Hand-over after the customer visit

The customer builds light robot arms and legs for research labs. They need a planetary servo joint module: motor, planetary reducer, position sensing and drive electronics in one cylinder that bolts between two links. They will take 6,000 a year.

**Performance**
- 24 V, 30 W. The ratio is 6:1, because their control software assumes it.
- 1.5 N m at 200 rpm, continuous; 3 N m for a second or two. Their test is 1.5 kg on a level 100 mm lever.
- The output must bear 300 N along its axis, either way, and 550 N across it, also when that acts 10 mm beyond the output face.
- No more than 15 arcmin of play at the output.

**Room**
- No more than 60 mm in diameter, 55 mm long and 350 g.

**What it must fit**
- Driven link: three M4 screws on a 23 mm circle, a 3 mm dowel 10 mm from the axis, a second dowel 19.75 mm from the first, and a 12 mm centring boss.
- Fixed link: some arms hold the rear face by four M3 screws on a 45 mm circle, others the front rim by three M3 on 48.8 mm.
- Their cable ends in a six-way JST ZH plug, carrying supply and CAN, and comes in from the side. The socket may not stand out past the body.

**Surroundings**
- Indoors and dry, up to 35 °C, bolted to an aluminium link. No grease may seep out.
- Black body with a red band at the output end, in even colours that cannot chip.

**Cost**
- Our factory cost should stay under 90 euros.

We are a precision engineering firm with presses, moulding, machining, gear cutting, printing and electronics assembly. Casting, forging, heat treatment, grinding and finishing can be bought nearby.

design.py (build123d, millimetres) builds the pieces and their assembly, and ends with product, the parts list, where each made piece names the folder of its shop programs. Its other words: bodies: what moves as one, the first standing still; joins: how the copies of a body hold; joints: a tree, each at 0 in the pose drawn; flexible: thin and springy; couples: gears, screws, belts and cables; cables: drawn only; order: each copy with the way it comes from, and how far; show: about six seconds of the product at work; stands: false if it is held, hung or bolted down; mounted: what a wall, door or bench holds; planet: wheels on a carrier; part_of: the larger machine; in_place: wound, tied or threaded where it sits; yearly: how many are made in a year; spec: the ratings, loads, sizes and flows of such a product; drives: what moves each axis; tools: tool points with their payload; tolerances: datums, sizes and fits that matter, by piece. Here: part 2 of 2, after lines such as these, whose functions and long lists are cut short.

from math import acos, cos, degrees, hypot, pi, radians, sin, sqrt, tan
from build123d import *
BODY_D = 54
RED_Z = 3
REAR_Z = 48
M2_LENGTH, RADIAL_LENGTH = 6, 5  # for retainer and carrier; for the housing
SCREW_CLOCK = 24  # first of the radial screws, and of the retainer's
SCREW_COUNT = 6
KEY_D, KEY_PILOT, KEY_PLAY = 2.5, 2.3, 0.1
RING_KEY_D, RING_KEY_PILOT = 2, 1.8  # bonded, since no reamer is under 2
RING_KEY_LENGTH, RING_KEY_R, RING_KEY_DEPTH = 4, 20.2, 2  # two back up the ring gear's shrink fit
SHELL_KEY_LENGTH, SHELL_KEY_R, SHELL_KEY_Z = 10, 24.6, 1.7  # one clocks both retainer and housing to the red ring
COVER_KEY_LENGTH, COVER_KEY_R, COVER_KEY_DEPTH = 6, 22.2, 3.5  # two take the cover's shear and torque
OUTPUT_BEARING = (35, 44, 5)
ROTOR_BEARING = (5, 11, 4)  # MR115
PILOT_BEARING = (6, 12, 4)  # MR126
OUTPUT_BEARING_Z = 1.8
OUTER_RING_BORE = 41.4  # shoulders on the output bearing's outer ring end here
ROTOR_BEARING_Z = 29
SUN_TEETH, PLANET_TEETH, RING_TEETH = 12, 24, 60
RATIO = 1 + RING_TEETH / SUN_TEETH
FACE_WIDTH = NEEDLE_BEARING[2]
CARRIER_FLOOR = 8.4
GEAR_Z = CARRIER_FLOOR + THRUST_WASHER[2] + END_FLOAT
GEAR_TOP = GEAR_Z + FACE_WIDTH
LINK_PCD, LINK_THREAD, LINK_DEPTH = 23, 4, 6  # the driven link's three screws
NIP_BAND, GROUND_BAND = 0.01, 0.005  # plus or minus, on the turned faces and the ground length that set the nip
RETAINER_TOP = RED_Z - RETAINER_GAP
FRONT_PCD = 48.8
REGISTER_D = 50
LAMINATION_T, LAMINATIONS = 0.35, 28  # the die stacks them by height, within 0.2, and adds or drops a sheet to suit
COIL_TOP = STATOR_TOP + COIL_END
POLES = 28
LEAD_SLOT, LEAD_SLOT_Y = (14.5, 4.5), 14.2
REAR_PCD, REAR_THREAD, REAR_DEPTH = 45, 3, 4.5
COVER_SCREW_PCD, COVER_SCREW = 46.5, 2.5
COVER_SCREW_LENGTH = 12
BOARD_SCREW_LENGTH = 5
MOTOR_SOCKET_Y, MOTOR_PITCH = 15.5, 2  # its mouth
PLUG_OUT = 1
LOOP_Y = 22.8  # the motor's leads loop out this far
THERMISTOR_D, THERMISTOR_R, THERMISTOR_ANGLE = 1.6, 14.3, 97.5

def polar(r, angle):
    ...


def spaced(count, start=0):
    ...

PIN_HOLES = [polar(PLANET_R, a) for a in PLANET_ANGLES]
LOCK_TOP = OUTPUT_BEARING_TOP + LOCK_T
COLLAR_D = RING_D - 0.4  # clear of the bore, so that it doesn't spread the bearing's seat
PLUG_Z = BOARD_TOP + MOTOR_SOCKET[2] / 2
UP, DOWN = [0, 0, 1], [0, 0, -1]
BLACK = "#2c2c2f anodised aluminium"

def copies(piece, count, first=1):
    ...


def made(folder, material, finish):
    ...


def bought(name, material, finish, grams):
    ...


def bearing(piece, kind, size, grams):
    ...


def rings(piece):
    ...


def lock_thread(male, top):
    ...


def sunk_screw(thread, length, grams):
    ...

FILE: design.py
def nip_faces(band, *faces):
    """Faces of the stack that nips the output bearing: (radius, z)."""
    return {"general": "ISO 2768-mK", "features": [{"at": [r, 0, z], "place": band} for r, z in faces]}


def put(names, way=None, travel=None):
    step = {"put": [names] if isinstance(names, str) else names}
    return {**step, "from": way, "travel": travel} if way else step


def motor_lead(d, colour, way, start):
    """From the winding up through the web, outward under the board, and back round its edge into one way of the plug.

    The loop is 21 long, and lets the plug be drawn 8 back; it is out of its socket after 5.
    """
    x, bend = MOTOR_PITCH * (3.5 - way), 3.2 * d
    low = start[2] + bend
    loop = (PLUG_Z - low) / 2
    out, back = [0, 1, 0], [0, -1, 0]
    return {"d": d, "finish": f"{colour} plastic", "through": [
        ["frame", start, UP], ["frame", [start[0], start[1] + bend, low], out], ["frame", [start[0], LOOP_Y - loop, low], out],
        ["frame", [(start[0] + x) / 2, LOOP_Y, low + loop], UP], ["frame", [x, LOOP_Y - loop, PLUG_Z], back],
        ["frame", [x, MOTOR_SOCKET_Y + PLUG_OUT, PLUG_Z], back]]}


def phase_lead(colour, way):
    return motor_lead(1, colour, way, [MOTOR_PITCH * (3.5 - way), LEAD_SLOT_Y, COIL_TOP])


def thermistor_lead(way, side):
    x, y = polar(THERMISTOR_R, THERMISTOR_ANGLE)
    return motor_lead(0.8, "white", way, [x + 0.42 * side, y, COIL_TOP + THERMISTOR_D])


STACKED = copies("Stator lamination", LAMINATIONS)
NORTHS, SOUTHS = copies("Rotor magnet north", POLES // 2), copies("Rotor magnet south", POLES // 2)
RING_KEYS, COVER_KEYS = copies("Ring gear dowel", 2), copies("Cover dowel", 2)
PLANETS, NEEDLES, PINS = copies("Planet", 3), copies("Needle bearing", 3), copies("Planet pin", 3)
NIP_R, RIM_R = (OUTER_RING_BORE + COLLAR_D) / 4, (REGISTER_D + BODY_D) / 4

product = {
    "name": "Planetary servo joint module, 54 mm, 6:1",
    "yearly": 6000,
    "pieces": {
        "Housing": made("housing", "aluminium 6061-T6", BLACK),
        "Rear cover": made("rear_cover", "aluminium 6061-T6", BLACK),
        "Red ring": made("red_ring", "aluminium 6061-T6", "#d81f2a anodised aluminium"),
        "Retainer": made("retainer", "aluminium 6061-T6", BLACK),
        "Output flange": {**made("output_flange", "aluminium 7075-T6", "aluminium"), "threads": lock_thread(True, CARRIER_FLOOR)},
        "Lock ring": {**made("lock_ring", "mild steel S235", "blackened steel"), "threads": lock_thread(False, LOCK_TOP)},
        "Carrier plate": made("carrier_plate", "aluminium 7075-T6", "aluminium"),
        # Cut at 30 HRC and not quenched, so its teeth stay true; greased, they bear 700 MPa, and meet 300 at peak torque. Not nitrided
        "Ring gear": made("ring_gear", "alloy steel 42CrMo4", "steel"),
        "Planet": made("planet", "case-hardening steel 16MnCr5", "steel"),
        "Sun shaft": made("sun_shaft", "case-hardening steel 16MnCr5", "steel"),
        "Rotor hub": made("rotor_hub", "aluminium 7075-T6", "aluminium"),
        "Rotor yoke": made("rotor_yoke", "mild steel S235", "zinc steel"),
        "Bearing spacer": made("bearing_spacer", "brass C360", "brass"),
        "Magnet holder": made("magnet_holder", "brass C360", "brass"),
        "Stator lamination": made("stator_lamination", "electrical steel M270-35A", "steel"),  # the strip comes insulated on both faces
        "Driver board": made("driver_board", "FR4", "#12303a plastic"),
        "Thermal pad": made("thermal_pad", "silicone", "#7f9fc4 rubber"),  # soft, ceramic-filled and tacky
        "Stator winding": bought("three-phase motor winding of enamelled copper wire 0.425 on slot liners, 24 V 30 W", "copper", "copper", 22),
        **{f"Rotor magnet {pole}": bought(f"arc magnet NdFeB N45H, 10 x 3.8 x 1.3, {pole} pole inside", "NdFeB", "nickel", 0.37)
           for pole in ("north", "south")},
        "Encoder magnet": bought("disc magnet NdFeB 6 x 1.5, magnetised across", "NdFeB", "nickel", 0.3),
        **bearing("Output bearing", "four-point contact thin-section ball bearing, two seals, clearance 0.025, width 0/-0.025", OUTPUT_BEARING, 15),
        **bearing("Rotor bearing", "ball bearing MR115ZZ MC4", ROTOR_BEARING, 1.5),
        **bearing("Pilot bearing", "ball bearing MR126ZZ MC5", PILOT_BEARING, 1.7),
        "Needle bearing": bought("drawn cup needle bearing HK0306, 3 x 6.5 x 6", "bearing steel 100Cr6", "polished steel", 0.8),
        "Planet pin": bought("hardened and ground dowel pin ISO 8734, 3 x 14", "bearing steel 100Cr6", "polished steel", 0.8),
        "Thrust washer": bought("hardened thrust washer 3.1 x 8 x 0.3", "spring steel", "steel", 0.1),
        "Wave washer": {**bought("wave washer 9 x 10.8, 1.2 free, 0.7 fitted, 8 N", "spring steel", "blackened steel", 0.04), "flexible": True},
        "Ring gear dowel": {"bought": f"ISO2338 {RING_KEY_D}x{RING_KEY_LENGTH}"},
        "Shell dowel": {"bought": f"ISO2338 {KEY_D}x{SHELL_KEY_LENGTH}"},
        "Cover dowel": {"bought": f"ISO2338 {KEY_D}x{COVER_KEY_LENGTH}"},
        "Supply socket": bought("socket JST ZH S6B-ZR, 6 pins, side entry, 2 A a pin", "PA6", "#ddd8bc plastic", 0.4),
        "Motor socket": bought("socket Molex Pico-Lock 2.0, 6 ways, 6.5 A a way", "PA6", "black plastic", 0.4),
        "Motor plug": bought("plug Molex Pico-Lock 2.0, 6 ways, 6.5 A a way", "PA6", "#e8e4d4 plastic", 0.3),
        "MOSFET": bought("MOSFET chip CSD18543Q3A, 60 V 35 A, 0.1 W", "epoxy", "black plastic", 0.03),
        "Thermistor": bought("NTC thermistor bead 10k", "glass", "#30303a plastic", 0.02),
        "Relay": bought("signal relay, two changeover contacts 2 A, 24 V coil, 10 x 6 x 5.65", "PA6", "black plastic", 0.75),
        # Every screw, and the lock ring, goes in with medium threadlocker.
        "Radial screw": sunk_screw(2, RADIAL_LENGTH, 0.14),
        "Retainer screw": sunk_screw(2, M2_LENGTH, 0.16),
        "Carrier screw": sunk_screw(2, M2_LENGTH, 0.16),
        "Cover screw": sunk_screw(COVER_SCREW, COVER_SCREW_LENGTH, 0.45),
        "Board screw": {"bought": f"ISO4762 M2x{BOARD_SCREW_LENGTH}"},
    },
    "bodies": {
        "frame": ["Housing-1"],
        "output": ["Output flange-1", "Lock ring-1", "Carrier plate-1", "Output bearing inner ring-1", "Pilot bearing outer ring-1",
                   *PINS, *copies("Thrust washer", 6), *copies("Carrier screw", 3)],
        "rotor": ["Sun shaft-1", "Rotor hub-1", "Rotor yoke-1", *NORTHS, *SOUTHS, "Pilot bearing inner ring-1", "Rotor bearing inner ring-1",
                  "Bearing spacer-1", "Magnet holder-1", "Encoder magnet-1"],
        **{f"planet {k + 1}": [PLANETS[k], NEEDLES[k]] for k in range(3)},
    },
    "joins": [
        *[[sheet, "Housing-1", "glue"] for sheet in STACKED],  # the interlocked stack is bonded to the post as one
        ["Stator winding-1", STACKED[-1], "glue"],  # the varnish holds it to the whole stack
        ["Thermistor-1", "Stator winding-1", "glue"],
        *[[f"{name} bearing inner ring-1", "Sun shaft-1", "press"] for name in ("Rotor", "Pilot")],
        ["Rotor hub-1", "Sun shaft-1", "press"],
        ["Rotor yoke-1", "Rotor hub-1", "press"],
        *[[magnet, "Rotor yoke-1", "glue"] for magnet in NORTHS + SOUTHS],  # and to the hub's fingers, which keys the yoke
        ["Magnet holder-1", "Sun shaft-1", "glue"],
        ["Encoder magnet-1", "Magnet holder-1", "glue"],
        ["Output bearing inner ring-1", "Output flange-1", "press"],
        ["Pilot bearing outer ring-1", "Output flange-1", "press"],
        *[[pin, "Output flange-1", "press"] for pin in PINS],
        *[[cup, gear, "press"] for cup, gear in zip(NEEDLES, PLANETS)],
        *[[part, "Red ring-1", "press"] for part in ["Ring gear-1", "Output bearing outer ring-1", "Shell dowel-1"]],
        *[[dowel, "Red ring-1", "glue"] for dowel in RING_KEYS],
        *[[dowel, "Housing-1", "press"] for dowel in COVER_KEYS],
        *[[part, "Driver board-1", "solder"] for part in ["Supply socket-1", "Motor socket-1", "Relay-1", *copies("MOSFET", 6)]],
        ["Motor plug-1", "Motor socket-1", "snap"],
        ["Thermal pad-1", "Rear cover-1", "glue"],
    ],
    "joints": [
        {"name": "output", "type": "hinge", "on": "frame", "moves": "output", "at": [0, 0, OUTPUT_BEARING_Z + OUTPUT_BEARING[2] / 2], "axis": UP},
        {"name": "rotor", "type": "hinge", "on": "frame", "moves": "rotor", "at": [0, 0, ROTOR_BEARING_Z + ROTOR_BEARING[2] / 2], "axis": UP},
        *[{"name": f"planet {k + 1}", "type": "hinge", "on": "output", "moves": f"planet {k + 1}", "at": [x, y, GEAR_Z + FACE_WIDTH / 2], "axis": UP}
          for k, (x, y) in enumerate(PIN_HOLES)],
    ],
    "couples": [
        *[{"follows": f"planet {k + 1}", "drive": "output", "ratio": -RING_TEETH / PLANET_TEETH, "between": [PLANETS[k], "Ring gear-1"],
           "planet": True} for k in range(3)],
        {"follows": "rotor", "drive": "output", "ratio": RATIO, "between": ["Sun shaft-1", "Planet-1"], "planet": True},
    ],
    # Phase currents are rms. With cold grease it gives 1.6 N m at the rated 2 A, and 3.1 N m at the 4 A limit.
    # Its heat leaves through the case and the bracket. The thermistor cuts the current back from 100 C.
    "drives": [{"joint": "output", "by": ["Stator winding-1", "Rotor yoke-1"], "rated": 1.5, "peak": 3, "speed": 1200, "brake": False}],
    "tools": [{"on": "Output flange-1", "at": [0, 0, 0], "payload_kg": 1.5}],  # carried on a level 100 mm lever of the user's
    # Rails: 24 V from the host through the supply socket (two pins each way) and a 5 A fuse, 2 A rated, limited to 4 A;
    # 3.3 V, 0.15 A, from the board's step-down converter.
    # Motor: six MOSFETs on 24 V, through the motor plug's ways 1, 3 and 6 and three AWG 24 leads; 4 A rms at most, a crest of 5.7 A.
    # Braking current goes back to the host. If the rail passes 28 V, the low-side MOSFETs short the winding, which takes the energy.
    # Relay: its two resting contacts short the three phases. The controller holds it open from the 24 V rail; under 18 V it closes
    # the low-side MOSFETs and lets the relay go, which keeps the winding shorted without power.
    # Thermistor: the controller's converter input, on 3.3 V, through ways 4 and 5 and two AWG 26 leads.
    # Encoder: a chip under the board, over the shaft's magnet, on 3.3 V and SPI; it has no cable.
    # Bus: CAN, on the supply socket's last two pins. There is no brake, fan or stop button: the host's stop cuts the 24 V.
    "cables": [phase_lead("red", 1), phase_lead("yellow", 3), thermistor_lead(4, 1), thermistor_lead(5, -1), phase_lead("blue", 6)],
    "order": [
        put("Housing-1"),
        {"group": "stator", "steps": [
            put(STACKED[0]), *[put(sheet, UP, 5) for sheet in STACKED[1:]],
            {"put": ["Stator winding-1"], "in_place": "wound"}, put("Thermistor-1", UP, 5)]},
        # The leads are spliced to the coils, laced down and varnished with them. They have their contacts but no plug yet,
        # and are through the slot before the stack meets the post. A bead of silicone then shuts the slot and grips them.
        put("@stator", DOWN, 30),
        put("Wave washer-1", DOWN, 28),
        {"group": "reducer", "steps": [
            put("Red ring-1"),
            put(RING_KEYS, UP, 8),
            put("Shell dowel-1", DOWN, 12),
            put("Ring gear-1", DOWN, 15),  # into the heated red ring, onto its dowels
            {"group": "carrier", "steps": [
                put("Output flange-1"),
                put(rings("Output bearing"), UP, 16),
                put("Lock ring-1", UP, 12),
                put(rings("Pilot bearing"), UP, 14),
                put(PINS, UP, 15),
                put(copies("Thrust washer", 3), UP, 12),
                *[step for gear, cup in zip(PLANETS, NEEDLES) for step in (
                    {"group": gear.lower(), "steps": [put(gear), put(cup, UP, 8)]}, put(f"@{gear.lower()}", UP, 12))],
                put(copies("Thrust washer", 3, 4), UP, 6),
                # Lubricant, for life: 1 g of lithium-complex EP grease, NLGI 2, on needles, washers and teeth, a third of the gears' room.
                # The output bearing's seals, the labyrinth round the plate and the gap seal round the hub's foot keep it there.
                put("Carrier plate-1", UP, 6),
                put(copies("Carrier screw", 3), UP, 10)]},
            put("@carrier", DOWN, 20),
            put("Retainer-1", DOWN, 8),
            put(copies("Retainer screw", SCREW_COUNT), DOWN, 10),
            {"group": "rotor", "steps": [
                put("Sun shaft-1"), put("Rotor hub-1", UP, 24), put("Rotor yoke-1", UP, 22),
                put(NORTHS, UP, 20), put(SOUTHS, UP, 20),  # dry, in alternate slots; the glue is wicked in afterwards
                put("Bearing spacer-1", UP, 18), put(rings("Rotor bearing"), UP, 12), put("Magnet holder-1", UP, 10), put("Encoder magnet-1", UP, 10)]},
            put("@rotor", UP, 18)]},  # a mandrel through the flange backs the pilot bearing's inner ring
        put("@reducer", DOWN, 35),  # the rotor's bearing is in the post, and guides it, before the magnets reach the stator
        *[put(screw, [*polar(1, a), 0], 10) for screw, a in zip(copies("Radial screw", SCREW_COUNT), spaced(SCREW_COUNT, SCREW_CLOCK))],
        {"group": "driver", "steps": [
            put("Driver board-1"), put(copies("MOSFET", 6), UP, 5), put("Motor socket-1", UP, 5), put(["Supply socket-1", "Relay-1"], DOWN, 5)]},
        put("@driver", UP, 12),
        put(copies("Board screw", 4), UP, 10),
        put("Motor plug-1", [0, 1, 0], 6),  # with the leads' contacts clicked in
        put(COVER_KEYS, UP, 8),
        {"group": "cover", "steps": [put("Rear cover-1"), put("Thermal pad-1", DOWN, 14)]},
        put("@cover", UP, 15),
        put(copies("Cover screw", 2), UP, 15),
    ],
    "show": [
        {"move": {"output": 90}, "seconds": 1.2},
        {"move": {"output": -90}, "seconds": 1.6},
        {"move": {"output": 630}, "seconds": 3.2, "steady": True},
    ],
    "tolerances": {
        "Retainer": nip_faces(NIP_BAND, (RIM_R, RETAINER_TOP)),
        "Red ring": nip_faces(NIP_BAND, (RIM_R, RED_Z), (NIP_R, GEAR_TOP)),
        "Ring gear": nip_faces(GROUND_BAND, (NIP_R, GEAR_TOP)),
    },
    "stands": False,
    "mounted": ["Rear cover-1"],
    "part_of": "robot arm or leg",
    "spec": {
        "size": [BODY_D, BODY_D, REAR_Z],
        "grams": 300,
        "volts": 24,
        "watts": 30,
        "mates": [["Rear cover-1", f"PCD {REAR_PCD}"], ["Output flange-1", f"PCD {LINK_PCD}"], ["Red ring-1", f"PCD {FRONT_PCD}"]],
        "loads": [
            {"on": "Output flange-1", "newtons": 300, "way": DOWN, "at": [0, 0, 0]},
            {"on": "Output flange-1", "newtons": 300, "way": UP, "at": [0, 0, 0]},
            {"on": "Output flange-1", "newtons": 550, "way": [1, 0, 0], "at": [0, 0, 0]},
            {"on": "Output flange-1", "newtons": 550, "way": [0, 1, 0], "at": [0, 0, -10]},  # on a link 20 thick: 8 N m of tilt
            {"joint": "output", "newton_metres": 3},
        ],
    },
}
